**Kick-off: foldable camera quadcopter**

Our retail brand needs a pocket-sized, radio-controlled camera quadcopter for first-time pilots aged 14 and up. They crash often, lose interest if repair is hard, and carry the thing in a bag. We plan 200,000 a year on our own moulding machines and screwdriver benches. Works cost should stay under US$13 without handset.

What it must do:

- Fold by hand into a 135 x 105 x 60 mm pouch. Rotor guards may come off first.
- Weigh no more than 125 g ready to fly.
- Hover for 9 minutes on one charge, planned at 16 W from a 3.7 V battery.
- Lift at least 1.3 times its own weight at 3.7 V.
- Send live pictures to a phone over Wi-Fi: one view always straight down, the other set by hand anywhere from level to straight down.
- Fly with our existing 2.4 GHz handset, indoors or in calm air, 0 to 40 °C.

What people will do to it:

- Drop it from 1 m onto a hard floor. Nothing may break; things may move and be put back.
- Touch a turning rotor. It must not cut a hand.
- Fit guards without tools. Every rotor must accept one; the box holds at least a pair.
- Swap the battery by hand. It must be impossible to insert upside down. It charges outside the aircraft from our stock micro-USB B lead.

Our spares counter sells motors and arms to owners. Either must be replaceable with one small screwdriver and no soldering.

Please come back with a layout, the drive calculation, the main pieces and how each would be made. Tell us plainly where the design is tight.

The designer's answer:

**Fitting four rotors into a pouch**

The pouch and the hover pull against each other. Hovering cheaply wants large rotors; the pouch allows 105 mm of width. I settle on 108 mm propellers on arms 68.5 mm from hinge to rotor. Open, the front and rear rotor axes are 138 mm apart, so the discs clear each other by 30 mm.

The two hinges on each side are only 70 mm apart. At one height, the folded arms would run into each other, so I stack them. The front arms have their tops at 40.3 mm over the floor and swing back 110°. The rear arms have theirs at 17 mm and swing forward 114.5° underneath. The folded rear hub tops out at 27.3 mm and the front wing's underside is at 29, leaving 1.7 mm. Folded, the aircraft is about 118 x 91 x 51 mm, the width being set by the stowed blades. The front legs come to stand beside the rear roots, so the rear pair must fold first.

**Turning a big propeller with a small motor**

The cost aim rules out brushless motors with four three-phase controllers. I take a brushed coreless motor, 7 x 20 mm, free-running at 47,000 rpm on 3.7 V. Its torque constant is 3.7 V / 4,922 rad/s = 0.75 mN m per ampere.

I estimate 2.7 mN m per rotor at 6,500 rpm in the hover. Driven directly, that would take 2.7 / 0.75 = 3.6 A from a motor that I hold to 2 A. An 11-tooth pinion on a 48-tooth gear gives 4.36 to 1. With 80 % gear efficiency the current falls to 2.7 / (4.36 x 0.8 x 0.75) = 1.0 A.

Thrust and torque go with speed squared. At 8,000 rpm thrust is (8,000 / 6,500)² = 1.5 times the weight, and torque is 4.1 mN m against 5.3 available at 2 A. The motor then needs about 2.75 V of back-EMF plus 0.75 V in its winding, 3.5 of the 3.7 V. That leaves 0.2 V for leads, plugs and MOSFETs, so there is nothing to spare.

A standing motor with its shaft is 25 mm tall. The pod is now 15 mm deep, and with floor and roof it would grow by about 12 mm. Everything stacked above the rear rotor would rise with it, to about 63 mm, which is over the pouch. So the motor lies in the arm and drives a crown gear.

The crown's teeth lie over the pinion. Both lift and tooth force then push the gear up against the lower bush, and the end float does not open the mesh. The gear is acetal, the pinion PA6. The stainless shaft runs in two flanged bronze bushes, 1.5 mm bore, pressed into one moulded tube. Even the whole tooth force, 4.1 / 7.6 = 0.54 N, on 1.5 x 2 mm at 0.63 m/s makes only 0.11 MPa m/s; oiled sintered bronze takes about 1.8. They serve, and ball bearings would spend money for nothing.

Two saddles reach 1.8 mm past the motor's axis and grip the can by 0.08 mm. A rubber pad on the arm's cover, squeezed by a fifth, holds it there.

**Arms that give way**

The fold axes are vertical, so lift does not try to close an arm. In steady flight only the rotor's reaction does, at most 5.3 N mm. Each root has two springy tongues whose ridges drop behind a cam wall by 0.5 mm, one when open and one when folded. I expect about 1 N at the pod to release it, or 68 N mm: ample in flight, and light enough to let the arm fold in a crash. That force still has to be measured.

Each hinge is a 3.7 mm post of the top shell in a 3.9 mm eye. The shell screw runs up into the same post, so four screws close the body and secure all the hinges.

The arm comes in two hands, and each hand serves one front and one rear corner. Only the covers differ: the front one carries a leg. Two arm moulds instead of four serve the cost.

**Blades, guards and hands**

Fixed blades would hit a finger with the whole rotor behind them. Each blade is therefore soft PP, free to swing about 100° either way on a peg, and flung straight by the spin. At 8,000 rpm a 0.54 g blade with its centre 26 mm out pulls 0.00054 x 0.026 x 838² = 10 N. The peg passes through the lower hub and is held at both ends.

The guards are PP too and push onto the pod's nose with two barbed prongs. One prong is stepped, so a guard goes in only the right way up. The bar stands about 9 mm outside the blade tips. All four pods take a guard; I pack two, for one diagonal.

**Power and pictures**

An 800 mAh cell holds 2.96 Wh. Nine minutes at 16 W uses 2.4 Wh, or 81 %. Four motors at their 2 A limit and 0.4 A for electronics make 8.4 A; the cell is rated for 16.

The battery slides out of the tail, held by a finger latch. Its lower corners are bevelled to match the bay's mouth, so it won't enter upside down. The charger and micro-USB B socket live in the battery.

The downward camera sits fixed in a belly box, with the Wi-Fi board beside it. The forward one turns from 0 to 90° between lugs, on two 4 mm trunnions. A squeezed O-ring on each trunnion holds the angle without a detent or knob.

The flight board hangs under the roof, directly below the power button, which is a tongue of the roof itself. Motor leads run inside the arms, pass the hinge with slack, are pinched in slotted ribs and end in keyed plugs. The supply leads are long enough to let the shells open, and are stowed as loops in the nose.

**Making and mending it**

At 200,000 a year the structural pieces are injection moulded: ABS for shells, arms, hubs and battery case, PC for lenses. Walls are mostly 1.0 to 1.2 mm, with about 1° of draft. I keep openings along the draw where I can. The top shell needs one slide for its tail window, and the battery tray two for the gap over its latch.

Each arm is built on its own: bushes, shaft with gear, hub, motor, cover. The body is built upside down in the top shell: lenses, flight board, arms, plugs, then the lower shell. The camera and belly box follow, then blades, battery and guards. The battery lid is welded ultrasonically and the supply leads are soldered; please say whether your benches can do both.

To change an arm, the owner removes three belly screws and four shell screws, then unplugs it. A motor takes three more. Nothing is soldered, but ten screws for a motor is more than I would like; it is the price of leads that run through the hinges.

**Against the brief**

- Folded size: met, about 118 x 91 x 51 mm with guards off, inside 135 x 105 x 60.
- Mass: 101 g by estimate, inside 125; to be weighed.
- Hover of 9 minutes at 16 W: 2.4 Wh of a nominal 2.96; the yield at 4.3 A and 0 °C isn't shown and must be measured, as must the power.
- Thrust: 1.5 by calculation at 3.7 V, against 1.3 asked; to be tested. On a nearly flat pack I expect about 1.25.
- Camera views: met, one fixed downward and one from 0 to 90°.
- Phone picture and handset link: to be tested, also at 0 and 40 °C.
- 1 m drop and hand contact: to be tested. The arms fold only sideways, so legs and roots must first be calculated for a flat fall of 1 J.
- Guards: met, four places and two supplied. Two rotors fly bare, and each guard covers only the outer side.
- Battery: met; it is keyed, latched by hand and charged outside through micro-USB B.
- Repair: met, with seven screws for an arm and ten for a motor, provided that spare motors are sold with pinion and plug fitted and spare arms complete.
- Cost: not costed; parts, moulding and bench time must be summed against US$13 before tooling. Brushed motors, plain bushes and shared arm moulds serve it.

Other tight spots: the motor plugs are rated 2 A, exactly the controller's limit, so their warming at 40 °C has to be measured. Charging at 0.25 A takes over three hours. The rear pods stand only 3 mm off the ground, so as drawn it wants a smooth floor to take off from. If you need carpet too, legs and feet must grow into the pouch's spare 9 mm of height; please tell me.

design.py (build123d, millimetres) builds the pieces and their assembly, and ends with product, the parts list, where each made piece names the folder of its shop programs. Its other words: bodies: what moves as one, the first standing still; joins: how the copies of a body hold; joints: a tree, each at 0 in the pose drawn; after: joints that move first; holds_by: the pair that keeps a setting, or hand, or load; stops: copies that meet at the end of a range; couples: gears, screws, belts and cables; followers: pushed along until they touch; cables: drawn only; order: each copy with the way it comes from, and how far; show: about six seconds of the product at work; comes_out: pulls right out; limbs: a latch, tab or flap that bends as part of its piece; yearly: how many are made in a year; spec: the ratings, loads, sizes and flows of such a product; drives: what moves each axis; tools: tool points with their payload; balances: it walks, flies, swims or balances; tolerances: datums, sizes and fits that matter, by piece. Part 1 of 3:

FILE: design.py
import functools
import math

from build123d import *


# Folding camera quadcopter: nose toward +x, left side toward +y, origin on the floor between the rotors.
SIDES = (1, -1)
WALL = 1.1  # shells and pods
THIN = 1.0  # arms, ribs and small cases
DRAFT = 1.0
FINE_DRAFT = 0.6  # ribs, posts and bores
PLAY = 0.1

# Thread-forming screws (diameter, length) with their holes
SHELL_SCREW, SMALL_SCREW = (1.7, 6), (1.4, 4)
SHELL_PILOT, SHELL_CLEAR, SHELL_HEAD = 1.35, 1.9, 3.6
SMALL_PILOT, SMALL_CLEAR, SMALL_HEAD = 1.1, 1.6, 2.9

# Folds: hinge on the left side, heading open, heading folded, height of the arm's top
FRONT_HINGE, FRONT_OPEN, FRONT_FOLDED, FRONT_Z = (37.2, 21.3), 62, 172, 40.3
REAR_HINGE, REAR_OPEN, REAR_FOLDED, REAR_Z = (-32.7, 20.6), 122, 7.5, 17.0
FOLDS = ((FRONT_HINGE, FRONT_OPEN, FRONT_FOLDED, FRONT_Z), (REAR_HINGE, REAR_OPEN, REAR_FOLDED, REAR_Z))
POST_D, EYE_D, EYE_TUBE_D = 3.7, 3.9, 6.0
SEAT_D, SEAT_DEPTH, SEAT_T, ROOT_PLAY = 6.4, 0.4, 1.0, 0.1
TONGUE_ROOT, TONGUE_T, TONGUE_SLOT, TONGUE_GAP = 6.6, 1.7, 1.2, 3.1  # the root's rim is two tapered tongues, strained 1 % at each click
RIDGE_ANGLE, RIDGE_R, RIDGE_LAND, CLICK = 116, 5.9, 0.5, 0.5  # each has a ridge that clicks into a cam wall
HOLD_FLANK, LEAD_IN, CAM_R = 75, 15, 7.2
RIDGE_ROOM = 2 * (RIDGE_R + PLAY)
BUTTRESS = ((1.6, 5), (TONGUE_ROOT + 1.1, 5), (TONGUE_ROOT + 1.1, 6.4), (1.2, 9.2))  # along and beside the open rear arm, to stop it beyond its tongue

# Arm: x from the hinge to the rotor, z down from its top
ARM_L, ARM_W, ARM_DEPTH = 68.5, 10.7, 12.6
ROOT_TOP, ROOT_BOTTOM, STEP_X, RAMP_X = -1.5, -8.5, (14.5, 22.5), (21, 25)
VENT_X, VENT_Y, VENT_SIZE = (45.1, 49.8, 54.5), 2.1, (2.6, 2.1)
POD_D, POD_NOSE, POD_NOSE_D = 19.4, 3.0, 17.6
POD_TOP, POD_NOSE_TOP, POD_SEAM, POD_BOTTOM = -1.0, -3.2, -9.5, -14.0
CROWN_D, CROWN_TOP, WELL_D, WELL_Z, NECK_D = 16.8, 1.0, 13.6, 0.1, 6.6
POD_VENT_R, POD_VENT_D = 5.0, 2.4
EAR_AT, EAR_D, EAR_TOP, EAR_BOTTOM, SEAM_X = (58.0, 6.75), 3.6, -3.6, -10.7, 55.6
LEG_X, LEG_TOP, LEG_FOOT = ARM_L + 2, (11.5, 6.6), (6.4, 4.2)
COVER_START, STRIP_T, LEG_WALL, WEB_T, KEEL = 3.3, 1.15, 1.2, 1.2, (TONGUE_ROOT + 1.9, 2.4)
COVER_SCREWS = ((EAR_AT[0], EAR_AT[1]), (EAR_AT[0], -EAR_AT[1]), (ARM_L + 10, 0))  # the one at the nose
LEAD_RIBS, LEAD_Y, LEAD_PINCH, LEAD_FORKS = (13, 28), 3.95, 0.5, (((32.6, 15.6, 39.6), 250), ((-23.8, 14, 31), 0))

# Drive: 7 x 20 coreless motor lying in the arm, pinion and crown gear
MOTOR_D, MOTOR_L, MOTOR_SHAFT, MOTOR_Z, MOTOR_X = 7.0, 20, (1.0, 5), -6.0, ARM_L - 9.9
SADDLE_X, SADDLE_GRIP, SADDLE_REACH = (41.5, 57.0), 0.08, 1.8
MOTOR_PAD_AT, MOTOR_PAD_SIZE = 55.5, (6, 6, 2.5)  # squeezed by a fifth
MODULE, PINION_TEETH, CROWN_TEETH, PRESSURE_ANGLE, SHIFT, BACKLASH = 0.3, 11, 48, 20, 0.3, 0.1
RATIO = CROWN_TEETH / PINION_TEETH
PINION_L, CROWN_RING = 3.6, (7.15, 8.05)
PINION_X = MOTOR_X + MOTOR_SHAFT[1] - PINION_L  # pressed on until it is flush with the shaft's end
# The crown's teeth lie over the pinion: lift and tooth force both hold the gear up against its bush, so the end float doesn't open the mesh
PITCH_Z = MOTOR_Z + MODULE * (PINION_TEETH / 2 + SHIFT)
CROWN_TIP, CROWN_FACE = PITCH_Z - 0.8 * MODULE, PITCH_Z + 1.25 * MODULE
BUSH_BORE, BUSH_D, BUSH_L, BUSH_FLANGE, BUSH_GRIP = 1.5, 3.0, 2.0, (3.8, 0.4), 0.04
TUBE_D, TUBE_BOTTOM, CUP_D, END_FLOAT = 5.0, -6.3, 6.0, 0.12
GEAR_TOP, GEAR_L, GEAR_HUB_D, GEAR_WEB = TUBE_BOTTOM - BUSH_FLANGE[1] - 0.02, 3.4, 3.6, 0.9
SHAFT_D, SHAFT_END_D, SHAFT_HEAD, SHAFT_TOP = 1.46, 1.36, (2.4, 0.6), 4.1
GEAR_GRIP, HUB_GRIP, PINION_GRIP = 0.05, 0.02, 0.01  # on the shafts' cores; the knurls' crests, 0.05 higher, are left plain
PRESS_BAND = (-0.04, 0.03)  # limits of the hub's bore and the bushes' seats

# Propeller: heights over the arm's top
HUB_L, HUB_W, PIVOT_R, PEG_D = 19, 6.8, 6, 2.4
SLEEVE_D, SLEEVE_Z, HUB_Z, HUB_T, PLATE_Z, PLATE_T = 5.6, CROWN_TOP + BUSH_FLANGE[1] + END_FLOAT, 4.2, 1.4, 8.3, 2.0
BRIDGE_L, POCKET_DEPTH, POCKET_X, HUB_RIB, HUB_SCREW_Z = 4.4, 0.5, (2.2, 5.4), 0.8, 9.2
HUB_BORE_TOP, PEG_PROUD = SHAFT_TOP + 0.4, 0.3
BLADE_L, BLADE_ROOT_D, BLADE_ROOT_T, BLADE_NECK, BLADE_BLEND, BLADE_SWING = 48, 6.0, 2.5, 4.2, 10.5, 102
BLADE_Z = (HUB_Z + HUB_T + PLATE_Z) / 2
BLADE_T, BLADE_TIP_R, CAMBER = 1.3, 1.8, 0.075
# The aerofoil from its round nose: share of the chord, share of the thickness; it tapers to 0.7 mm, the thinnest that PP fills
AEROFOIL = ((0.04, 0.6), (0.14, 0.9), (0.33, 1), (0.62, 0.93), (0.85, 0.82), (1, 0.55))
# Along the blade: leading edge, trailing edge, pitch, drop
BLADE_STATIONS = range(3, BLADE_L + 1, 3)
LEADING_EDGE = ((3, 2.6), (6, 3.9), (9, 5.1), (12, 5.3), (BLADE_L, 2.9))
TRAILING_EDGE = ((3, -2.6), (6, -4), (9, -6.3), (12, -7.8), (15, -8), (BLADE_L, -3.2))
BLADE_PITCH = ((3, 6), (9, 16), (12, 19), (15, 20), (BLADE_L, 17))
BLADE_DROP = ((3, -0.1), (15, -0.3), (27, -1), (BLADE_L, -2.8))

# Guard: from the rotor's axis. All four pods take one; this unit carries two
RAIL_Y, RAIL_TOE, RAIL_W, RAIL_H, RAIL_Z = 11.0, 2.5, (2.5, 1.8), 2.8, -11.0
RAIL_RUN, RAIL_R, RAIL_BEND, GUARD_BAR = 41, 25, 78, 4.2
GUARD_TAB = (18.5, 6.6)
KEY_W, KEY_H, KEY_TIP, KEY_CATCH, KEY_ROOT = 9.8, 3.0, 0.6, 3.2, 10.9  # two barbed prongs
PRONG_W, KEY_BARB, PRONG_DROP = (2.0, 1.3), 0.4, 0.3  # widths at root and tip, barb, lead-in
KEY_STEP = {1: 0.8, -1: 0}  # the left prong and its window are lower, so a guard won't go in upside down

# Body: outlines of the left half, from tail to nose
HULL = ((-46, 12.5), (-30, 17.4), (-10, 18.6), (14.5, 18.8), (22.7, 26.7), (40, 26.7), (59.8, 23.8), (70.8, 15.1))
NOSE_BOW = 2.3
# Station, height of the crown, half width of the middle band
ROOF = ((-50, 39.6, 11.8), (-25, 42.2, 12.6), (0, 44.1, 13.4), (25, 45.2, 14.2), (50, 45.2, 14.8), (75, 44.3, 15.2))
ROOF_CROWN, ROOF_SLOPE, ROOF_EDGE_R = 0.6, 0.27, 0.8
TAIL_X, TAIL_Z, TAIL_LEAN, TAIL_KNEE, TAIL_R = -45.2, 25.5, 10, 39.5, 9
SHOULDER = ((-45, 13.6), (-35.2, 25.3), (-21.6, 26.6), (-12.3, 19.9), (-9.5, 19.2))
SHOULDER_EDGE, SHOULDER_SLOPE, SHOULDER_RAKE = (26, 22.9), 36, 13
GROOVE_X, GROOVE_W, GROOVE_DEPTH = (-29, -27.2, -25.4), 0.6, 0.5
FRONT_LID_Z, REAR_LID_Z = FRONT_Z + ROOT_TOP + ROOT_PLAY, REAR_Z + ROOT_TOP + ROOT_PLAY
FRONT_DECK_Z, REAR_DECK_Z = FRONT_Z + ROOT_BOTTOM - ROOT_PLAY, REAR_Z + ROOT_BOTTOM - ROOT_PLAY
WAIST_Z, WAIST_X, BROW_Z = 28.4, (-10, 14.2), 42
SEAM = ((-60, REAR_LID_Z), (-19, REAR_LID_Z), (-16, REAR_Z + 0.3), (WAIST_X[0] - 0.5, REAR_Z + 0.3), (WAIST_X[0], WAIST_Z), (WAIST_X[1], WAIST_Z), (WAIST_X[1] + 0.3, FRONT_LID_Z), (59, FRONT_LID_Z), (70, BROW_Z), (90, BROW_Z))
BUTTON_X, BUTTON_D, BUTTON_GAP, BUTTON_NECK, BUTTON_ROOT = 13.3, 8.4, 0.8, 3.2, 7.0
STRIP_X, STRIP_SIZE = -7.6, (22, 4)
WINDOW_Z, WINDOW_SIZE = 33.3, (12.6, 4.2)
LENS_FLANGE, LENS_PLAY = 1.0, 0.2
FLOOR_Z, CHIN_Z, HEEL_Z, WING_ROOT_X = 12, 29, 6.3, 16.8
TUB_FOOT = ((-10.2, 16.0), (14.2, 16.1), (26, 15.7), (41.5, 15.4))
TUB_RIM = ((-9.9, 18.9), (14.2, 19.0), (26, 17.4), (44, 17.0))
TUB_STEP = ((35, FLOOR_Z), (37.5, 16.5))
TRAY_FOOT = ((16.2, 18.3), (22.9, 26.0), (40, 26.0), (57, 21), (66.5, 13.2))
TRAY_RIM = ((15.6, 19.0), (22.7, 26.9), (40, 26.9), (60.5, 24.5), (70.7, 15.0))
HEEL_FOOT = ((-42, 13.6), (-35.2, 24.4), (-21.8, 25.9), (-13, 19.2), (-10.15, 16.0))
FOOT_AT, FOOT_TOP, FOOT_TIP, FOOT_FLARE = (-37.5, 11.6), (5.2, 3.2), (3.4, 2.2), 0.7
INSERT_EDGE, INSERT_T = ((59, FRONT_LID_Z), (61, 33)), 2.3
EYE_AT, EYE_SIZE = (17.6, 37.3), (6.0, 3.4)
GRILLE_X, GRILLE_Y, GRILLE_SIZE = -8.5, (-6, -3, 0, 3, 6), (9, 1.4)

# Belly box and cameras
BELLY_FOOT, BELLY_RIM, BELLY_Z = ((-1.8, 14.6), (40.6, 14.3)), ((-2.4, 15.6), (44, 15.3)), 4
BELLY_SCREWS, BELLY_SEAT, BELLY_BOSS_Z, BOSS_D = ((2.6, 0), (31.5, 10.3), (31.5, -10.3)), 5.4, 6.4, 3.8
TILT_AT, TRUNNION_D, RING_CORD, LUG_Y, LUG_R = (51.5, 19), 4.0, 1.0, (9.0, 11.4), 4.4
CAMERA_SIZE, CAMERA_FRONT, CAMERA_BACK, CAMERA_PINS = (16.4, 12.4), 7.5, 5.0, (5.7, 3.4)
CAMERA_WALL, CAMERA_FACE, CAMERA_TAIL, CAMERA_STOP_X = 1.2, 1.5, 7.2, TILT_AT[0] - CAMERA_SIZE[1] / 2 + 0.1
MODULE_SIZE, MODULE_T, MODULE_RIB_Y, BARREL_D, BARREL_L, DOWN_CAMERA_X = 8.0, 3.2, 3.0, 5.6, 1.0, 33.5
WIFI_X, WIFI_SIZE, WIFI_Z = 16.5, (21, 18, 0.8), 6.4
AERIAL_AT, HARNESS_X, RIBBON_NOTCH, RIBBON_SLOT = (1.0, -11.8), 28.5, (7, 2), 1.5
BELLY_VENT_X, BELLY_VENT_SIZE = (9, 12, 15, 18, 21, 24), (1.4, 13)

# Boards
BOARD_T, BOARD_R = 0.8, 1.5
BOARD_X, BOARD_SIZE, BOARD_Z, BOARD_HOLES = 4, (50, 28), 35.2, (17.5, 10.8)
SWITCH_X, SWITCH_SIZE, SWITCH_KEY, SWITCH_TRAVEL = 15.8, (5.2, 5.2, 0.8), (2.0, 0.7), 0.2
BAROMETER_AT, FOAM_SIZE, FOAM_R = (8.3, 9.5), (6, 6, 3), 1
# Wire pads and sockets, from the middle of their board
MOTOR_SOCKET, LAMP_SOCKET, SUPPLY_PAD, HARNESS_SOCKET_X = (22.9, 10.5), (11.7, 11.8), (22.9, 5.8), 21.3
AERIAL_PAD, LAMP_IN_PAD, CELL_PAD = (-1.5, 12), (1.8, -1.5), (-4.1, 4.4)
THERMISTOR_PADS, CHARGE_LAMP = ((5.03, 10.2), (5.03, 8.9)), (-5.05, 8.75)
# Molex PicoBlade 1.25, upright: keyed plugs of two poles for the motors, of three for the nose lamps
POLE_PITCH, LEAD_SOCKET, SOCKET_WALL, MATED_HEIGHT, PIN_ROW = 1.25, (3.0, 3.2, 4.2), 0.5, 5.7, 0.45
LAMP_BOARD_X, LAMP_BOARD_SIZE, LAMP_BOARD_Z, LAMP_SLOT_Y = 55.5, (37, 9.5, 1.0), 36.9, 7.5
PACK_BOARD_X, PACK_BOARD_SIZE, PACK_BOARD_Z = 15.7, (12, 23.6), 18.9

# Battery
BATTERY_X, BATTERY_W, BATTERY_Z, BATTERY_SEAM = (-45, 23), 26.4, (FLOOR_Z + WALL + 0.05, TAIL_Z - 0.2), 23.2
BAY_Y = BATTERY_W / 2 + 0.2
BATTERY_LEAN, KEY_CHAMFER = 9, 2.4  # the bay's mouth has the same lower corners, so the battery won't go in upside down
CELL_SIZE, CELL_X = (50, 22, 8), -17.1  # taped to the closed floor, with 1.9 of room to swell
CELL_TOP = BATTERY_Z[0] + WALL + CELL_SIZE[2]
THERMISTOR_X, THERMISTOR_SIZE, BOARD_PEGS = -8, (6, 3.6, 0.5), (5, 6.6)
GRIP_X, GRIP_W, GRIP_Z = -40.3, 15.8, 6.5  # the lip under the tail that a fingertip pulls on
CHANNEL_Y = GRIP_W / 2 + 0.3
# The latch runs forward from the grip, under the floor that is its stop; its barb drops behind a bar of the lower shell
LATCH_TIP, LATCH_W, LATCH_T, LATCH_GAP, LATCH_RIBS = -16, 12, (1.5, 1.1), 1.6, (-36.5, -34, -31.5, -29)
BARB_X, BARB_H, LATCH_SLACK, CATCH_BAR = -19, 1.15, 0.3, (3.2, 1.6)
LATCH_Z = BATTERY_Z[0] - LATCH_GAP
CATCH_Z = LATCH_Z - LATCH_T[1] - 0.25
HOOK_X, HOOK_Y, HOOK_RAMP = (5, 11), 11.2, (2.5, 0.9)  # two hooks hold the battery's nose down to its plug
SOCKET_SIZE, PLUG_SIZE, CONTACT_PITCH, CONTACT_SIZE = (5.5, 8, 3.2), (4.4, 9, 3.6), 3.6, (5.0, 2.0, 0.5)
USB_SIZE = (8.2, 3.2)  # opening for a micro-USB B socket
CONTACT_Z = PACK_BOARD_Z + BOARD_T + SOCKET_SIZE[2] / 2


def tan(angle):
    return math.tan(math.radians(angle))


def polar(radius, angle, centre=(0, 0)):
    return centre[0] + radius * math.cos(math.radians(angle)), centre[1] + radius * math.sin(math.radians(angle))


def between(table, x):
    """The value at x in a table of (x, value)."""
    (x0, a), (x1, b) = next(pair for pair in zip(table, table[1:]) if x <= pair[1][0])
    return a + (b - a) * (x - x0) / (x1 - x0)


def both_sides(half):
    """The closed outline of a left half, anticlockwise."""
    return [(x, -y) for x, y in half] + list(half)[::-1]


def oblong(x0, x1, y0, y1):
    (x0, x1), (y0, y1) = sorted((x0, x1)), sorted((y0, y1))
    return [(x0, y0), (x1, y0), (x1, y1), (x0, y1)]


def inset(points, by):
    """The polygon with every side moved inward."""
    corners = [Vector(p) for p in points]
    turn = math.copysign(1, sum(a.cross(b).Z for a, b in zip(corners, corners[1:] + corners[:1])))
    normals = [Vector(0, 0, turn).cross(b - a).normalized() for a, b in zip(corners, corners[1:] + corners[:1])]
    return [tuple(c + (m + n) * (by / (1 + m.dot(n))))[:2] for c, m, n in zip(corners, normals[-1:] + normals, normals)]


def polygon(points, plane=Plane.XY):
    with BuildSketch(plane) as sketch:
        Polygon(*points, align=None)
    return sketch.sketch


def level(z):
    return Plane.XY.offset(z)


def nosed(half, by, z):
    """A symmetric outline whose front is a shallow arc."""
    points = inset(both_sides(half), by)
    right, left = points[: len(half)], points[len(half) :]
    with BuildSketch(level(z)) as sketch:
        with BuildLine():
            Polyline(*left, *right)
            ThreePointArc(right[-1], (right[-1][0] + NOSE_BOW, 0), left[0])
        make_face()
    return sketch.sketch


def rounded(length, width, radius, z, at=(0, 0)):
    with BuildSketch(level(z)) as sketch:
        with Locations(at):
            RectangleRounded(length, width, radius)
    return sketch.sketch


def slot(length, width, z, at=(0, 0)):
    with BuildSketch(level(z)) as sketch:
        with Locations(at):
            SlotOverall(length, width)
    return sketch.sketch


def block(points, z0, z1, draft=0.0, mode=Mode.ADD):
    """A prism from z0 to z1 that narrows toward z1 by the draft."""
    if draft:
        loft([polygon(points, level(z0)), polygon(inset(points, abs(z1 - z0) * tan(draft)), level(z1))], ruled=True, mode=mode)
    else:
        extrude(polygon(points, level(z0)), z1 - z0, dir=(0, 0, 1), mode=mode)


def across(profile, y0=-60, y1=60, mode=Mode.ADD):
    """A side profile (x, z) drawn out across the product."""
    extrude(polygon(profile, Plane.XZ.offset(-y0)), y1 - y0, dir=(0, 1, 0), mode=mode)


def lengthwise(profile, x0, x1, mode=Mode.ADD):
    """A section (y, z) drawn out along the product."""
    extrude(polygon(profile, Plane.YZ.offset(x0)), x1 - x0, dir=(1, 0, 0), mode=mode)


def turned(at, profile, mode=Mode.ADD):
    """A profile (radius, z) revolved about an upright axis."""
    revolve(polygon(profile, Plane((*at, 0), x_dir=(1, 0, 0), z_dir=(0, -1, 0))), Axis((*at, 0), (0, 0, 1)), mode=mode)


def peg(at, d, z0, z1, draft=0.0, mode=Mode.ADD):
    """A round peg or hole of diameter d at z0 that narrows toward z1 by the draft."""
    turned(at, [(0, z0), (d / 2, z0), (d / 2 - abs(z1 - z0) * tan(draft), z1), (0, z1)], mode)


def pilot(at, d, z0, z1, lead=0.3):
    """A cored hole with a lead-in at its mouth z0."""
    turned(at, [(0, z0), (d / 2 + lead, z0), (d / 2, z0 + math.copysign(lead, z1 - z0)), (d / 2, z1), (0, z1)], Mode.SUBTRACT)


def rod(start, way, d, length, mode=Mode.ADD):
    with BuildSketch(Plane(start, z_dir=way)) as sketch:
        Circle(d / 2)
    extrude(sketch.sketch, length, mode=mode)


# ---------------------------------------------------------------- body skin


@functools.cache
def under_roof(depth):
    """All that lies deeper than this under the roof: a crowned band between two sloping facets."""
    with BuildPart() as part:
        for x, top, band in ROOF:
            edge, eaves = top - depth - ROOF_CROWN, top - depth - ROOF_CROWN - (32 - band) * ROOF_SLOPE
            with BuildSketch(Plane.YZ.offset(x)):
                with BuildLine():
                    Polyline((band, edge), (32, eaves), (32, 0), (-32, 0), (-32, eaves), (-band, edge))
                    ThreePointArc((-band, edge), (0, top - depth), (band, edge))
                make_face()
        loft()
    return part.part


@functools.cache
def ahead_of_tail(depth):
    """All that lies ahead of the leaning tail face, which rounds over into the roof."""
    foot, knee = (TAIL_X + depth - TAIL_Z * tan(TAIL_LEAN), 0), TAIL_KNEE - depth
    with BuildPart() as part:
        with BuildSketch(Plane.XZ) as tail:
            Polygon(foot, (90, 0), (90, knee + 34), (foot[0] + knee * tan(TAIL_LEAN), knee), align=None)
            fillet(tail.vertices().sort_by_distance((TAIL_X, knee))[0], TAIL_R - depth)
        extrude(amount=40, both=True)
    return part.part


@functools.cache
def under_seam():
    with BuildPart() as part:
        across([(SEAM[0][0], -20), *SEAM, (SEAM[-1][0], -20)])
    return part.part


@functools.cache
def canopy(depth):
    """The top shell's outside, or the same surface so much deeper."""
    low, high = HEEL_Z - depth, 47
    with BuildPart() as shoulders:
        outline = both_sides([*SHOULDER[:-1], (SHOULDER[-1][0] + 2 * depth, SHOULDER[-1][1] - 0.5 * depth)])
        block(inset(outline, depth - (REAR_LID_Z - low) * tan(DRAFT)), low, 31, DRAFT)
        for side in SIDES:
            normal = Vector(0, side * tan(SHOULDER_SLOPE), 1).normalized()
            split(bisect_by=Plane(Vector(0, side * SHOULDER_EDGE[0], SHOULDER_EDGE[1]) - normal * depth, z_dir=normal), keep=Keep.BOTTOM)
        split(bisect_by=Plane((TAIL_X, 0, TAIL_Z + 1.2 - depth), z_dir=(-tan(SHOULDER_RAKE), 0, 1)), keep=Keep.BOTTOM)
    with BuildPart() as part:
        loft([nosed(HULL, depth + (z - FRONT_LID_Z) * tan(DRAFT), z) for z in (TAIL_Z - depth, high)], ruled=True)
        add(under_roof(depth), mode=Mode.INTERSECT)
        add(ahead_of_tail(depth), mode=Mode.INTERSECT)
        if depth == 0:
            flanks = part.faces().filter_by(lambda face: abs(face.normal_at().Z) < 0.05).edges()
            roof = part.faces().filter_by(lambda face: face.normal_at().Z > 0.05).edges()
            fillet([edge for edge in roof if edge in flanks], ROOF_EDGE_R)
        add(shoulders.part)
    return part.part


@functools.cache
def tub(depth):
    """The lower shell's middle part, round the battery."""
    with BuildPart() as part:
        rise = depth / (CHIN_Z + 0.5 - FLOOR_Z)
        foot = [(a[0] + (b[0] - a[0]) * rise, a[1] + (b[1] - a[1]) * rise) for a, b in zip(TUB_FOOT, TUB_RIM)]
        foot[0] = (foot[0][0] + 0.55 * depth, foot[0][1])
        loft([polygon(inset(both_sides(foot), depth), level(FLOOR_Z + depth)), polygon(inset(both_sides(TUB_RIM), depth), level(CHIN_Z + 0.5 + depth))], ruled=True)
        (x0, z0), (x1, z1) = TUB_STEP
        across([(x0 - depth * 0.6, 0), (x0 - depth * 0.6, z0 + depth), (x1 - depth * 0.6, z1 + depth), (60, z1 + depth), (60, 0)], mode=Mode.SUBTRACT)
    return part.part


@functools.cache
def tray(depth):
    """The lower shell's wings and chin."""
    rise = min(depth, WALL) / (BROW_Z - CHIN_Z)
    foot = [(a[0] + (b[0] - a[0]) * rise, a[1] + (b[1] - a[1]) * rise) for a, b in zip(TRAY_FOOT, TRAY_RIM)]
    with BuildPart() as part:
        loft([nosed(foot, depth, CHIN_Z + min(depth, WALL)), nosed(TRAY_RIM, depth, BROW_Z)], ruled=True)
    return part.part


def hinge_at(fold, side):
    return fold[0][0], side * fold[0][1]


def half_width(z):
    """Half the arm's width at a height below its top."""
    return ARM_W / 2 - (z + ARM_DEPTH) * tan(DRAFT)


def on_rim(angle, way, steps, centre=(0, 0)):
    """Points (radius, distance along the rim) counted from an angle."""
    return [polar(radius, angle + way * math.degrees(along / RIDGE_R), centre) for radius, along in steps]


def catch(fold, side, z0, z1):
    """A cam wall that stands on z0. One ridge rides up a ramp and drops behind its steep flank when the arm opens, the other when it folds."""
    (_, opened, folded, _), centre = fold, hinge_at(fold, side)
    way, room, tip, flank = side * math.copysign(1, folded - opened), RIDGE_ROOM / 2, RIDGE_R - CLICK, CLICK / tan(HOLD_FLANK) + 0.07
    end = flank + RIDGE_LAND + (room - tip) / tan(LEAD_IN)
    steps = [(room, 0.04), (tip, flank), (tip, flank + RIDGE_LAND), ((tip + room) / 2, (flank + RIDGE_LAND + end) / 2), (room, end), (CAM_R, end), (CAM_R, end / 2), (CAM_R, 0)]
    outline = on_rim(side * opened - way * RIDGE_ANGLE, way, steps, centre) + on_rim(side * folded + way * RIDGE_ANGLE, -way, steps, centre)[::-1]
    with BuildPart() as wall:
        block(outline, z1, z0, -FINE_DRAFT)
        block(oblong(-60, 0, -BAY_Y - 0.3, BAY_Y + 0.3), 0, 20, mode=Mode.SUBTRACT)
    return wall.part


def lead_fork(end, side):
    """Place and heading of the slotted rib that grips an arm's two leads before they reach the flight board."""
    (x, y, z), heading = LEAD_FORKS[end]
    return Location((x, side * y, z), (0, 0, side * heading))


def swing(fold, side):
    """The sector that an arm's root sweeps; its two straight sides are the stops."""
    (_, opened, folded, _), centre = fold, hinge_at(fold, side)
    way, reach = side * math.copysign(90, folded - opened), half_width(ROOT_BOTTOM) + 0.02
    first, last = polar(reach, side * opened - way, centre), polar(reach, side * folded + way, centre)
    return [first, polar(32, side * opened, first), polar(40, side * (opened + folded) / 2, centre), polar(32, side * folded, last), last]


def board_posts():
    """Two screws and two pins carry the flight board."""
    spots = [(BOARD_X + a * BOARD_HOLES[0], b * BOARD_HOLES[1]) for a, b in ((1, 1), (-1, -1), (1, -1), (-1, 1))]
    return spots[:2], spots[2:]


def window_outline(grow, x):
    with BuildSketch(Plane.YZ.offset(x)) as sketch:
        with Locations((0, WINDOW_Z)):
            RectangleRounded(WINDOW_SIZE[0] + 2 * grow, WINDOW_SIZE[1] + 2 * grow, 0.6 + grow)
    return sketch.sketch


# ---------------------------------------------------------------- body pieces


def make_top_shell():
    board_top = BOARD_Z + BOARD_T
    screws, pins = board_posts()
    with BuildPart() as inside:
        for side in SIDES:
            # Hinge posts, each with a rib that bears on the arm's root
            for fold, deck, lid in zip(FOLDS, (FRONT_DECK_Z, REAR_DECK_Z), (FRONT_LID_Z, REAR_LID_Z)):
                (x, y), end, top = hinge_at(fold, side), deck - SEAT_DEPTH, lid + 15
                turned((x, y), [(0, end), (POST_D / 2 - 0.3, end), (POST_D / 2, end + 0.3), (POST_D / 2 + (top - end) * tan(FINE_DRAFT), top), (0, top)])
                block(oblong(x - THIN / 2, x + THIN / 2, y, side * 28), lid, top, -FINE_DRAFT)
            add(catch(FOLDS[0], side, 46, FRONT_DECK_Z + 1))
            # Slotted ribs that grip the motor leads
            for end, reach in enumerate((2, 4)):
                with BuildPart(mode=Mode.PRIVATE) as fork:
                    block(oblong(-WEB_T / 2, WEB_T / 2, -2 * side, reach * side), -1.4, 15, -FINE_DRAFT)
                    block(oblong(-1, 1, -LEAD_PINCH / 2, LEAD_PINCH / 2), 1.2, -2, -FINE_DRAFT, Mode.SUBTRACT)
                    lengthwise([(0, -0.55), (-0.95, -1.5), (0.95, -1.5)], -1, 1, Mode.SUBTRACT)
                add(fork.part.moved(lead_fork(end, side)))
            # Ribs that hold the battery down, and the walls that close the shoulders
            block(oblong(-33, -26, side * 6, side * 7.1), TAIL_Z, 45, -FINE_DRAFT)
            block(oblong(WAIST_X[0] - 1.85, WAIST_X[0] - 0.8, side * 15.6, side * 22), REAR_Z + 0.3, 45, -FINE_DRAFT)
            # Pad behind the grooves
            block(oblong(GROOVE_X[0] - 1.2, GROOVE_X[-1] + 1.2, side * 24.4, side * 28), REAR_LID_Z, 30, -FINE_DRAFT)
        # Board bosses and the button's plunger
        for at in screws + pins:
            peg(at, 3.2, board_top, 46, -DRAFT)
        peg((BUTTON_X, 0), BUTTON_D - 0.6, 43.3, 46)
        peg((SWITCH_X, 0), 2.0, board_top + SWITCH_SIZE[2] + SWITCH_KEY[1] + PLAY, 46, -DRAFT)
        add(canopy(WALL / 2), mode=Mode.INTERSECT)
    with BuildPart() as grooves:
        for x in GROOVE_X:
            block(oblong(x - GROOVE_W / 2, x + GROOVE_W / 2, -30, 30), REAR_LID_Z - 1, SHOULDER_EDGE[1] + 2, -FINE_DRAFT)
        block(inset(both_sides(SHOULDER), GROOVE_DEPTH - tan(DRAFT)), REAR_LID_Z - 1, SHOULDER_EDGE[1] + 2, DRAFT, Mode.SUBTRACT)
    with BuildPart() as part:
        add(canopy(0))
        add(canopy(WALL), mode=Mode.SUBTRACT)
        add(under_seam(), mode=Mode.SUBTRACT)
        block(oblong(-60, -38, -BAY_Y, BAY_Y), TAIL_Z, 10, -DRAFT, Mode.SUBTRACT)
        add(grooves.part, mode=Mode.SUBTRACT)
        add(inside.part)
        for side in SIDES:
            for fold, deck in zip(FOLDS, (FRONT_DECK_Z, REAR_DECK_Z)):
                pilot(hinge_at(fold, side), SHELL_PILOT, deck - SEAT_DEPTH, deck - SEAT_DEPTH + SHELL_SCREW[1])
        for at in screws:
            pilot(at, SMALL_PILOT, board_top, board_top + SMALL_SCREW[1] + 0.5)
        for at in pins:
            turned(at, [(0, BOARD_Z - 0.6), (0.45, BOARD_Z - 0.6), (0.65, BOARD_Z - 0.3), (0.65, board_top + 0.1), (0, board_top + 0.1)])
        # The power button is a tongue of the roof
        with BuildSketch(level(42)):
            for grow, mode in ((BUTTON_GAP, Mode.ADD), (0, Mode.SUBTRACT)):
                with Locations((BUTTON_X, 0)):
                    Circle(BUTTON_D / 2 + grow, mode=mode)
                with Locations((BUTTON_ROOT, 0)):
                    Rectangle(BUTTON_X - BUTTON_ROOT, BUTTON_NECK + 2 * grow, align=(Align.MIN, Align.CENTER), mode=mode)
        extrude(amount=5, mode=Mode.SUBTRACT)
        turned((BUTTON_X, 0), [(0, 44.55), (2.6, 44.55), (3.8, 45.4), (0, 45.4)], Mode.SUBTRACT)
        # Openings of the light strip and the tail window
        extrude(slot(*STRIP_SIZE, 39, (STRIP_X, 0)), 8, mode=Mode.SUBTRACT)
        extrude(window_outline(0, TAIL_X - 1), 6, mode=Mode.SUBTRACT)
    return part.part


def insert_opening():
    return [*INSERT_EDGE, (90, INSERT_EDGE[1][1]), (90, 50), (INSERT_EDGE[0][0], 50)]


def heel_rim():
    return [*SHOULDER[:-1], (WAIST_X[0], HEEL_FOOT[-1][1] + 1)]


def heel_side(half, lean, side, depth):
    """The room in one of the heels that carry the rear arms; lean drafts its inner and front walls."""
    return inset([(x, side * y) for x, y in [(half[0][0], BAY_Y + lean), *half[1:], (half[-1][0] - 2 * lean, BAY_Y + lean)]], depth)


def heel_pocket(side):
    """The room in a heel's inner part, under the battery."""
    return oblong(HEEL_FOOT[0][0] + 1.4, HEEL_FOOT[-1][0] - 1.4, side * (CHANNEL_Y + 1.25), side * (BAY_Y - 0.1))


def over_catch():
    return oblong(BARB_X - LATCH_SLACK - CATCH_BAR[0], BARB_X - LATCH_SLACK, -CHANNEL_Y - 0.1, CHANNEL_Y + 0.1)


def under_hook(side):
    """The room under a hook, open through the floor; its rear end is the lead-in."""
    (x0, x1), z = HOOK_X, BATTERY_Z[1] + PLAY
    with BuildPart() as part:
        block(oblong(x0 - 0.1, x1 + 0.1, side * (HOOK_Y - 0.1), side * (BAY_Y - 0.02)), z + HOOK_RAMP[1], FLOOR_Z - 1, -DRAFT)
        across([(x0 - 0.2, z + HOOK_RAMP[1] - 0.05), (x0 + HOOK_RAMP[0], z), (x1 + 1, z), (x1 + 1, z + 2), (x0 - 0.2, z + 2)], mode=Mode.SUBTRACT)
    return part.part


def lug_profile(up):
    """One half of the lug that carries a trunnion of the camera."""
    (x, z), foot = TILT_AT, TUB_STEP[1][1]
    if up:
        return [(x - LUG_R, z), (x + LUG_R, z), (x + LUG_R - 0.2, z + 2), (x + LUG_R + 0.6, CHIN_Z + 0.5), (x - LUG_R - 0.6, CHIN_Z + 0.5)]
    return [(41.9, 11), (x - 1, z - LUG_R - 2.6), (x + LUG_R - 1, z - LUG_R + 0.6), (x + LUG_R, z), (x - LUG_R, z), (CAMERA_STOP_X, foot), (42.9, foot)]


def lugs(up):
    with BuildPart() as part:
        for side in SIDES:
            block(oblong(30, 70, side * (LUG_Y[0] - 0.15 * up), side * (LUG_Y[1] + 0.15 * up)), CHIN_Z + 0.5 if up else TILT_AT[1], TILT_AT[1] if up else 9, FINE_DRAFT)
        across(lug_profile(up)[:2] + lug_profile(up)[3:] if up else lug_profile(up), mode=Mode.INTERSECT)
        rod((TILT_AT[0], -20, TILT_AT[1]), (0, 1, 0), TRUNNION_D + 2 * PLAY, 40, Mode.SUBTRACT)
    return part.part


def make_lower_shell():
    floor, chin = FLOOR_Z + WALL, CHIN_Z + WALL
    bulkhead = BATTERY_X[1] + 1.2
    with BuildPart() as heel:
        loft([polygon(both_sides(HEEL_FOOT), level(HEEL_Z)), polygon(both_sides(heel_rim()), level(REAR_LID_Z))], ruled=True)
        for side in SIDES:
            loft([polygon(heel_side(half, lean, side, WALL), level(z)) for half, lean, z in ((HEEL_FOOT, 0.12, HEEL_Z + WALL), (heel_rim(), 0, REAR_LID_Z))], ruled=True, mode=Mode.SUBTRACT)
        block(oblong(LATCH_TIP, 0, -CHANNEL_Y, CHANNEL_Y), FLOOR_Z, HEEL_Z - 1, -DRAFT, Mode.SUBTRACT)
        block(oblong(-60, LATCH_TIP + 1, -CHANNEL_Y, CHANNEL_Y), FLOOR_Z, HEEL_Z - 1, -DRAFT, Mode.SUBTRACT)
        block(oblong(-60, LATCH_TIP + 1, -CHANNEL_Y, CHANNEL_Y), FLOOR_Z, REAR_LID_Z, mode=Mode.SUBTRACT)
    with BuildPart() as ribs:
        # Bulkhead that carries the battery plug, with two gussets, and the battery's guides
        block(oblong(bulkhead - 0.1, bulkhead + WALL + 0.2, -20, 20), floor - 0.5, CONTACT_Z + PLUG_SIZE[2] / 2, FINE_DRAFT)
        for side in SIDES:
            with BuildPart():
                block(oblong(bulkhead + 0.5, bulkhead + 7, side * 5.6, side * 6.9), floor - 0.5, CONTACT_Z + 1, FINE_DRAFT)
                across([(bulkhead + 2, CONTACT_Z + 1), (bulkhead + 7, floor + 1), (bulkhead + 7, CONTACT_Z + 1)], mode=Mode.SUBTRACT)
            for x, top in ((sum(HOOK_X) / 2, BATTERY_Z[1]), (18, 21)):
                block(oblong(x - 0.6, x + 0.6, side * BAY_Y, side * 20), floor - 0.5, top, FINE_DRAFT)
            block(oblong(*HOOK_X, side * HOOK_Y, side * (BAY_Y + 1.3)), BATTERY_Z[1] + PLAY + HOOK_RAMP[1] + THIN, floor - 0.5, -FINE_DRAFT)
        add(tub(WALL / 2), mode=Mode.INTERSECT)
    with BuildPart() as part:
        add(tub(0))
        add(tray(0))
        add(tub(WALL), mode=Mode.SUBTRACT)
        add(tray(WALL), mode=Mode.SUBTRACT)
        block(oblong(14.4, 20, -17.4, 17.4), CHIN_Z + 0.5, 45, mode=Mode.SUBTRACT)
        block(oblong(14.4, 20, -22, 22), FRONT_DECK_Z, 45, mode=Mode.SUBTRACT)
        block(oblong(14.4, WING_ROOT_X, -22, 22), CHIN_Z + 0.5, 45, -FINE_DRAFT, Mode.SUBTRACT)
        add(under_seam(), mode=Mode.INTERSECT)
        add(heel.part)
        for side in SIDES:
            beside = Location(hinge_at(FOLDS[1], side), side * REAR_OPEN)
            block([tuple((beside * Pos(x, side * y)).position)[:2] for x, y in BUTTRESS], REAR_LID_Z, REAR_DECK_Z, DRAFT)
        block(oblong(-60, -5, -BAY_Y, BAY_Y), floor, 35, -FINE_DRAFT, Mode.SUBTRACT)
        add(ribs.part)
        across(insert_opening(), mode=Mode.SUBTRACT)
        # The bar that the battery's latch catches on
        block(over_catch(), CATCH_Z, CATCH_Z - CATCH_BAR[1])
        block(over_catch(), CATCH_Z, floor + 1, -FINE_DRAFT, Mode.SUBTRACT)
        for side in SIDES:
            # Pocket of the heel, key at the bay's mouth and hook
            block(heel_pocket(side), floor, HEEL_Z + WALL, FINE_DRAFT, Mode.SUBTRACT)
            key = KEY_CHAMFER - 0.1
            lengthwise([(side * (BAY_Y - key), floor), (side * (BAY_Y + 0.1), floor), (side * (BAY_Y + 0.1), floor + key + 0.1)], HEEL_FOOT[0][0] - 1.5, HEEL_FOOT[0][0] + 1.3)
            add(under_hook(side), mode=Mode.SUBTRACT)
            # Slots of the arms; in them the seats of the hinge posts and the rear cam wall
            for fold, deck, bottom in zip(FOLDS, (FRONT_DECK_Z, REAR_DECK_Z), (CHIN_Z, HEEL_Z)):
                at = hinge_at(fold, side)
                block(swing(fold, side), deck, deck + 8, -FINE_DRAFT, Mode.SUBTRACT)
                peg(at, RIDGE_ROOM, deck, deck + 8, -FINE_DRAFT, Mode.SUBTRACT)
                peg(at, SEAT_D, bottom + WALL / 2, deck)
                peg(at, POST_D + 2 * PLAY, deck - SEAT_DEPTH, deck + 1, mode=Mode.SUBTRACT)
                peg(at, SHELL_HEAD, bottom - 1, deck - SEAT_DEPTH - SEAT_T, mode=Mode.SUBTRACT)
                peg(at, SHELL_CLEAR, bottom, deck, mode=Mode.SUBTRACT)
            add(catch(FOLDS[1], side, HEEL_Z + WALL / 2, REAR_LID_Z - 1))
            # Guide walls of the bay, and the lips that locate the top shell
            block(oblong(-40, WAIST_X[0] - 2.5, side * (BAY_Y + 0.03), side * (BAY_Y + WALL)), REAR_LID_Z - 0.5, 20, FINE_DRAFT)
            block(oblong(-4, 9, side * 16.5, side * 17.72), 23, WAIST_Z + 1.2, DRAFT)
            # Feet, flared into the heels
            at, flared = (FOOT_AT[0], side * FOOT_AT[1]), [size + 2 * FOOT_FLARE for size in FOOT_TOP]
            loft([slot(*FOOT_TIP, 0, at), slot(*FOOT_TOP, HEEL_Z - FOOT_FLARE, at), slot(*flared, HEEL_Z, at)], ruled=True)
            # Slotted ribs for the lamp board, and the ribs behind the nose insert
            y = side * LAMP_SLOT_Y
            block(oblong(LAMP_BOARD_X - 1.6, LAMP_BOARD_X + LAMP_BOARD_SIZE[2] + 1.6, y - 0.7, y + 0.7), chin - 0.5, chin + 5, FINE_DRAFT)
            block(oblong(LAMP_BOARD_X - PLAY, LAMP_BOARD_X + LAMP_BOARD_SIZE[2] + PLAY, y - 1, y + 1), LAMP_BOARD_Z - LAMP_BOARD_SIZE[1] / 2, 40, mode=Mode.SUBTRACT)
            block(oblong(62.5, 66.1, y - 0.6, y + 0.6), chin - 0.5, chin + 2.4)
        add(lugs(True))
        block(oblong(TILT_AT[0] + 5.4, TILT_AT[0] + 6.6, -3, 3), CHIN_Z + 0.5, TILT_AT[1] + CAMERA_SIZE[1] / 2 - 5.4 * tan(DRAFT) + 0.02, FINE_DRAFT)
        # The battery plug's slot
        block(oblong(bulkhead - 1, bulkhead + 2, 1 - PLAY - PLUG_SIZE[1] / 2, PLUG_SIZE[1] / 2 - 1 + PLAY), CONTACT_Z - PLUG_SIZE[2] / 2, 30, -FINE_DRAFT, Mode.SUBTRACT)
        # Bosses for the belly box, and the peg on the downward camera
        for at in BELLY_SCREWS:
            peg(at, BOSS_D, BELLY_BOSS_Z, FLOOR_Z + 0.5, -DRAFT)
            pilot(at, SHELL_PILOT, BELLY_BOSS_Z, FLOOR_Z + 0.1)
        peg((DOWN_CAMERA_X, 0), 2.0, BELLY_Z + WALL + MODULE_T + 2 * PLAY, FLOOR_Z + 0.5, -DRAFT)
        # Cooling grille and the harness's way
        with BuildSketch(level(FLOOR_Z - 1)):
            with Locations(*[(GRILLE_X, y) for y in GRILLE_Y]):
                SlotOverall(*GRILLE_SIZE)
            with Locations((HARNESS_X, 0)):
                RectangleRounded(4.5, 9, 1)
        extrude(amount=WALL + 2, mode=Mode.SUBTRACT)
    return part.part


def make_nose_insert():
    sill = INSERT_EDGE[1][1]
    with BuildPart() as flange:
        add(tray(WALL + 0.05))
        block(oblong(INSERT_EDGE[1][0], 90, -30, 30), CHIN_Z + WALL + 0.3, sill + 0.5, mode=Mode.INTERSECT)
    with BuildPart() as face:
        # Lamp eyes and the sunk band between them
        for side in SIDES:
            rod((55, side * EYE_AT[0], EYE_AT[1]), (1, 0, 0), EYE_SIZE[0], 25)
            rod((55, side * EYE_AT[0], EYE_AT[1]), (1, 0, 0), EYE_SIZE[1], 25, Mode.SUBTRACT)
        with BuildSketch(Plane.YZ.offset(60)):
            with Locations((0, EYE_AT[1])):
                SlotOverall(22, 3.6)
        extrude(amount=20)
        add(tray(0.6), mode=Mode.SUBTRACT)
    with BuildPart() as part:
        add(tray(0))
        across(insert_opening(), mode=Mode.INTERSECT)
        add(flange.part)
        add(tray(INSERT_T), mode=Mode.SUBTRACT)
        add(under_seam(), mode=Mode.INTERSECT)
        add(face.part, mode=Mode.SUBTRACT)
    return part.part


def make_strip_lens():
    with BuildPart() as flange:
        extrude(slot(STRIP_SIZE[0] + 2 * LENS_FLANGE, STRIP_SIZE[1] + 2 * LENS_FLANGE, 38, (STRIP_X, 0)), 10)
        add(under_roof(WALL + 0.01), mode=Mode.INTERSECT)
    with BuildPart() as part:
        extrude(slot(STRIP_SIZE[0] - LENS_PLAY, STRIP_SIZE[1] - LENS_PLAY, 38, (STRIP_X, 0)), 10)
        add(under_roof(0.1), mode=Mode.INTERSECT)
        add(flange.part)
        add(under_roof(WALL + THIN), mode=Mode.SUBTRACT)
    return part.part


def make_tail_window():
    with BuildPart() as flange:
        extrude(window_outline(LENS_FLANGE, TAIL_X - 1), 9)
        add(ahead_of_tail(WALL + 0.01), mode=Mode.INTERSECT)
    with BuildPart() as part:
        extrude(window_outline(-LENS_PLAY / 2, TAIL_X - 1), 9)
        add(ahead_of_tail(0.1), mode=Mode.INTERSECT)
        add(flange.part)
        add(ahead_of_tail(WALL + THIN), mode=Mode.SUBTRACT)
    return part.part


def belly_rim():
    """Side profile of what lies above the belly box's rim."""
    return [(-20, FLOOR_Z), *TUB_STEP, (80, TUB_STEP[1][1]), (80, 60), (-20, 60)]


def belly_body(depth):
    top = TUB_STEP[1][1]
    rise = depth / (top - BELLY_Z)
    foot = [(a[0] + (b[0] - a[0]) * rise, a[1] + (b[1] - a[1]) * rise) for a, b in zip(BELLY_FOOT, BELLY_RIM)]
    ends = [(foot, BELLY_Z + depth), (BELLY_RIM, top)]
    with BuildPart() as part:
        loft([rounded(b[0] - a[0] - 2 * depth, a[1] + b[1] - 2 * depth, 2.2 - depth, z, ((a[0] + b[0]) / 2, 0)) for (a, b), z in ends], ruled=True)
    return part.part


def pocket_ribs(at, z0, z1):
    """Four ribs round a camera module."""
    with BuildSketch(level(z0)) as sketch:
        with Locations(at), PolarLocations(MODULE_SIZE / 2 + PLAY + THIN / 2, 4):
            Rectangle(THIN, 4)
    extrude(sketch.sketch, z1 - z0)

def make_belly_box():
    floor, z = BELLY_Z + WALL, TILT_AT[1]
    with BuildPart() as part:
        add(belly_body(0))
        fillet(part.faces().sort_by(Axis.Z)[0].edges(), 0.8)
        add(lugs(False))
        # The camera's lower stop
        for side in SIDES:
            block(oblong(42.2, CAMERA_STOP_X, side * 4.5, side * 6), TUB_STEP[1][1], z - CAMERA_FRONT - 0.5, FINE_DRAFT)
        add(belly_body(WALL), mode=Mode.SUBTRACT)
        across(belly_rim()[:3] + [(CAMERA_STOP_X, TUB_STEP[1][1]), (CAMERA_STOP_X, 60), (-20, 60)], mode=Mode.SUBTRACT)
        # Screw seats, ledges for the Wi-Fi board, camera pocket
        for at in BELLY_SCREWS:
            peg(at, SHELL_HEAD + 2 * THIN, floor - 0.5, BELLY_BOSS_Z)
            peg(at, SHELL_HEAD, BELLY_Z - 1, BELLY_SEAT, mode=Mode.SUBTRACT)
            peg(at, SHELL_CLEAR, BELLY_Z, BELLY_BOSS_Z, mode=Mode.SUBTRACT)
        for side in SIDES:
            y = side * WIFI_SIZE[1] / 2
            block(oblong(WIFI_X - 8, WIFI_X + 8, y - side * 1.2, y + side * 1.1), floor - 0.5, WIFI_Z)
            block(oblong(WIFI_X - 8, WIFI_X + 8, y + side * 0.1, y + side * 1.1), WIFI_Z, WIFI_Z + 1.2)
        pocket_ribs((DOWN_CAMERA_X, 0), floor - 0.5, floor + 1.5)
        # Lens hole, vents, the aerial's hole, and the notch for the front camera's flat cable
        with BuildSketch(level(BELLY_Z - 1)):
            with Locations((DOWN_CAMERA_X, 0)):
                Circle(BARREL_D / 2 + PLAY)
            with Locations(*[(v, 0) for v in BELLY_VENT_X]):
                SlotOverall(BELLY_VENT_SIZE[1], BELLY_VENT_SIZE[0], rotation=90)
            with Locations(AERIAL_AT):
                Circle(0.9)
        extrude(amount=WALL + 1.2, mode=Mode.SUBTRACT)
        block(oblong(41, CAMERA_STOP_X, -RIBBON_NOTCH[0] / 2, RIBBON_NOTCH[0] / 2), TUB_STEP[1][1] - RIBBON_NOTCH[1], 20, mode=Mode.SUBTRACT)
    return part.part


# ---------------------------------------------------------------- tilting camera, built looking along +z


def camera_cup(share, way):
    """The front half (way 1) or the tapering back half (way -1): its outside at share 0, its inside at 1."""
    (wide, high), length, depth = CAMERA_SIZE, CAMERA_FRONT if way > 0 else CAMERA_BACK, share * CAMERA_WALL
    reach = length - (share * CAMERA_FACE if way > 0 else depth)
    lean = reach * tan(DRAFT)
    taper = lean if way > 0 else (high - CAMERA_TAIL) / 2 * reach / length
    with BuildPart() as part:
        loft([rounded(high - 2 * depth, wide - 2 * depth, 2.4 - depth, 0), rounded(high - 2 * depth - 2 * taper, wide - 2 * depth - 2 * lean, 2.4 - depth - lean, way * reach)], ruled=True)
    return part.part


def camera_half(way):
    """A cup with half of each trunnion and two bosses."""
    with BuildPart() as bosses:
        for side in SIDES:
            peg((side * CAMERA_PINS[1], side * CAMERA_PINS[0]), 3.2, 0, way * CAMERA_FRONT, -FINE_DRAFT)
        add(camera_cup(0.5, way), mode=Mode.INTERSECT)
    with BuildPart() as part:
        add(camera_cup(0, way))
        fillet(part.faces().sort_by(Axis.Z)[-1 if way > 0 else 0].edges(), 0.8)
        with BuildPart():
            rod((0, -LUG_Y[1], 0), (0, 1, 0), TRUNNION_D, 2 * LUG_Y[1])
            split(bisect_by=Plane.XY, keep=Keep.TOP if way > 0 else Keep.BOTTOM)
        add(camera_cup(1, way), mode=Mode.SUBTRACT)
        add(bosses.part)
    return part.part


def make_camera_front():
    floor = CAMERA_FRONT - CAMERA_FACE
    with BuildPart() as part:
        add(camera_half(1))
        for side in SIDES:
            pilot((side * CAMERA_PINS[1], side * CAMERA_PINS[0]), 1.3, 0, 2.5, 0.2)
        # Four ribs with a lead-in keep the module square
        flank, wall = MODULE_SIZE / 2 + PLAY / 2, (CAMERA_SIZE[1] - CAMERA_WALL) / 2
        for side in SIDES:
            for y in (-MODULE_RIB_Y, MODULE_RIB_Y):
                rib = [(flank, floor + 0.5), (flank, floor - 2.4), (flank + 0.5, floor - 3), (wall, floor - 3), (wall, floor + 0.5)]
                across([(side * x, z) for x, z in rib], y - THIN / 2, y + THIN / 2)
        extrude(rounded(8.4, 12.4, 1.2, CAMERA_FRONT - 0.3), 1, mode=Mode.SUBTRACT)
        peg((0, 0), BARREL_D + 2 * PLAY, floor - 1, CAMERA_FRONT, mode=Mode.SUBTRACT)
    return part.part


def make_camera_back():
    with BuildPart() as part:
        add(camera_half(-1))
        for side in SIDES:
            turned((side * CAMERA_PINS[1], side * CAMERA_PINS[0]), [(0, 0), (0.57, 0), (0.57, 1.7), (0.4, 2), (0, 2)])
        # Peg behind the module, and the flat cable's slot
        peg((-1, 0), 2.0, CAMERA_FRONT - CAMERA_FACE - MODULE_T - 2 * PLAY, 0.5 - CAMERA_BACK, -DRAFT)
        extrude(rounded(1.6, RIBBON_NOTCH[0], 0.5, -CAMERA_BACK - 1, (RIBBON_SLOT, 0)), CAMERA_WALL + 1.2, mode=Mode.SUBTRACT)
    return part.part


# ---------------------------------------------------------------- battery


def battery_outline(by, z):
    lean = max(BATTERY_SEAM - z, 0) * tan(BATTERY_LEAN)
    by += abs(z - BATTERY_SEAM) * tan(DRAFT)
    return rounded(BATTERY_X[1] - BATTERY_X[0] - lean - 2 * by, BATTERY_W - 2 * by, 2 - by, z, ((sum(BATTERY_X) + lean) / 2, 0))


def battery_openings(mode):
    """Notches of the rim for the power contacts and the micro-USB B socket"""
    block(oblong(BATTERY_X[1] - 2, BATTERY_X[1] + 1, -3.6, 3.6), CONTACT_Z - 1.2, 30, mode=mode)
    block(oblong(PACK_BOARD_X - USB_SIZE[0] / 2, PACK_BOARD_X + USB_SIZE[0] / 2, 11, 15), PACK_BOARD_Z + BOARD_T - 0.3, 30, -DRAFT, mode)


def battery_body(depth, bottom):
    """The tray's outside, or its inside: the lower corners are bevelled as a key."""
    with BuildPart() as part:
        loft([battery_outline(depth, z) for z in (bottom, BATTERY_SEAM)], ruled=True)
        for side in SIDES:
            normal = Vector(0, -side, 1).normalized()
            split(bisect_by=Plane(Vector(0, side * (BATTERY_W / 2 - KEY_CHAMFER), BATTERY_Z[0]) + normal * depth, z_dir=normal), keep=Keep.TOP)
    return part.part


def over_latch(side):
    """One half of the gap between latch and floor; it widens outward."""
    gap, reach = oblong(GRIP_X, LATCH_TIP + 1, LATCH_Z, BATTERY_Z[0]), 25
    with BuildPart() as part:
        loft([polygon(inset(gap, -y * tan(FINE_DRAFT)), Plane.XZ.offset(-side * y)) for y in (0, reach)], ruled=True)
    return part.part


def make_battery_tray():
    bottom, floor = BATTERY_Z[0], BATTERY_Z[0] + WALL
    rear, front = (PACK_BOARD_X + side * (PACK_BOARD_SIZE[0] / 2 + PLAY) for side in (-1, 1))
    with BuildPart() as ribs:
        # The cross wall stops the cell in a crash and takes the plug's push from the protection board
        block(oblong(rear - 1.3, rear, -20, 20), PACK_BOARD_Z + 2, bottom, -FINE_DRAFT)
        block(oblong(rear - 0.5, rear + 1, -1, 1), PACK_BOARD_Z, bottom, -FINE_DRAFT)
        # Ledges under the board, and stops at its front and sides
        for side in SIDES:
            block(oblong(rear - 0.5, rear + 0.9, side * 10.2, side * 20), PACK_BOARD_Z, bottom, -FINE_DRAFT)
            block(oblong(front - 1.3, front + 1, side * 5.5, side * 6.6), PACK_BOARD_Z, bottom, -FINE_DRAFT)
            block(oblong(front, front + 1, side * 5.5, side * 6.6), PACK_BOARD_Z + BOARD_T, PACK_BOARD_Z)
            for x in (rear + 1.2, front - 2):
                block(oblong(x, x + 0.8, side * (PACK_BOARD_SIZE[1] / 2 + PLAY), side * 20), PACK_BOARD_Z + BOARD_T - 0.3, bottom, -FINE_DRAFT)
        add(battery_body(THIN / 2, bottom + THIN / 2), mode=Mode.INTERSECT)
    with BuildPart() as part:
        add(battery_body(0, bottom))
        # Grip, flush with the rear face
        sections = [oblong(battery_outline(0, z).bounding_box().min.X, GRIP_X - lean, lean - GRIP_W / 2, GRIP_W / 2 - lean) for z, lean in ((bottom, 0), (GRIP_Z, 0.15))]
        loft([polygon(section, level(z)) for section, z in zip(sections, (bottom, GRIP_Z))], ruled=True)
        fillet(part.faces().sort_by(Axis.Z)[0].edges(), 0.6)
        # Latch with its barb, and ribs for the fingertip
        root, under = LATCH_Z - LATCH_T[0], LATCH_Z - LATCH_T[1]
        across([(GRIP_X - 1, LATCH_Z), (GRIP_X - 1, root - 0.8), (GRIP_X - 0.1, root - 0.8), (GRIP_X + 0.7, root), (BARB_X, under), (BARB_X, under - BARB_H),
                (BARB_X + 0.7, under - BARB_H), (LATCH_TIP, under + 0.1), (LATCH_TIP, LATCH_Z)], -LATCH_W / 2, LATCH_W / 2)
        for x in LATCH_RIBS:
            across([(x - 0.7, under), (x - 0.4, root - 0.4), (x + 0.4, root - 0.4), (x + 0.7, under)], 1 - LATCH_W / 2, LATCH_W / 2 - 1)
        for side in SIDES:
            add(over_latch(side), mode=Mode.SUBTRACT)
        add(battery_body(THIN, floor), mode=Mode.SUBTRACT)
        add(ribs.part)
        battery_openings(Mode.SUBTRACT)
        # The charge lamp shines through the floor
        peg((PACK_BOARD_X + CHARGE_LAMP[0] + 0.8, CHARGE_LAMP[1]), 1.5, bottom, floor, mode=Mode.SUBTRACT)
    return part.part


def make_battery_lid():
    top = BATTERY_Z[1]
    with BuildPart() as part:
        extrude(battery_outline(0, BATTERY_SEAM), top - BATTERY_SEAM, taper=DRAFT)
        fillet(part.faces().sort_by(Axis.Z)[-1].edges(), 0.6)
        extrude(battery_outline(THIN, BATTERY_SEAM), top - WALL - BATTERY_SEAM, taper=DRAFT, mode=Mode.SUBTRACT)
        # Lips inside the tray's rim, and four pegs that the weld presses onto the protection board
        for side in SIDES:
            for x in (CELL_X - 16, CELL_X + 16):
                block(oblong(x - 5, x + 5, side * (CELL_SIZE[1] / 2 + 0.2), side * (BATTERY_W / 2 - THIN + 0.3)), BATTERY_SEAM, top - 0.5)
                block(oblong(x - 5, x + 5, side * (CELL_SIZE[1] / 2 + 0.2), side * (BATTERY_W / 2 - THIN - PLAY)), BATTERY_SEAM - 0.9, BATTERY_SEAM)
            for end in SIDES:
                peg((PACK_BOARD_X + end * BOARD_PEGS[0], side * BOARD_PEGS[1]), 1.4, PACK_BOARD_Z + BOARD_T - 0.04, top - 0.5, -DRAFT)
    return part.part


# ---------------------------------------------------------------- arms


def pod_outline(by, z, nose=POD_NOSE):
    """The pod's egg shape: a round drum and a smaller nose."""
    big, small = POD_D / 2 - by, POD_NOSE_D / 2 - by
    turn = math.degrees(math.acos((big - small) / nose))
    a, b = polar(big, turn, (ARM_L, 0)), polar(small, turn, (ARM_L + nose, 0))
    with BuildSketch(level(z)) as sketch:
        with BuildLine():
            ThreePointArc(a, (ARM_L - big, 0), (a[0], -a[1]))
            Line((a[0], -a[1]), (b[0], -b[1]))
            ThreePointArc((b[0], -b[1]), (ARM_L + nose + small, 0), b)
            Line(b, a)
        make_face()
    return sketch.sketch


def pod_section(depth, z):
    return pod_outline(depth + abs(z - POD_SEAM) * tan(1.5), z)


def beam_section(depth, z, end):
    half = half_width(z) - depth
    return slot(end + half, 2 * half, z, ((end - half) / 2, 0))


def arm_underside():
    return [(-20, ROOT_BOTTOM), (RAMP_X[0], ROOT_BOTTOM), (RAMP_X[1], -ARM_DEPTH), (SEAM_X - 0.2, -ARM_DEPTH), (SEAM_X, POD_SEAM), (ARM_L + 30, POD_SEAM)]


def root_step(hand, shift=0.0):
    """Plan of the root's lowered top, which passes under the shell's edge."""
    middle, lean = sum(STEP_X) / 2 + shift, (STEP_X[1] - STEP_X[0]) / ARM_W * 8
    return [(-10, -8 * hand), (middle - lean, -8 * hand), (middle + lean, 8 * hand), (-10, 8 * hand)]


def saddle(x, half):
    """A rib whose two flanks reach past the motor's axis and grip its can."""
    radius, bottom = (MOTOR_D - SADDLE_GRIP) / 2, MOTOR_Z - SADDLE_REACH
    with BuildPart() as part:
        block(oblong(x - 0.65, x + 0.65, -half, half), -0.5, bottom, FINE_DRAFT)
        with BuildSketch(Plane.YZ.offset(x - 1)):
            with BuildLine():
                axis = MOTOR_Z + SADDLE_GRIP / 2
                ThreePointArc((radius, axis), (0, axis + radius), (-radius, axis))
                Polyline((-radius, axis), (-radius, bottom + 0.6), (-radius - 0.4, bottom), (radius + 0.4, bottom), (radius, bottom + 0.6), (radius, axis))
            make_face()
        extrude(amount=2, dir=(1, 0, 0), mode=Mode.SUBTRACT)
    return part.part
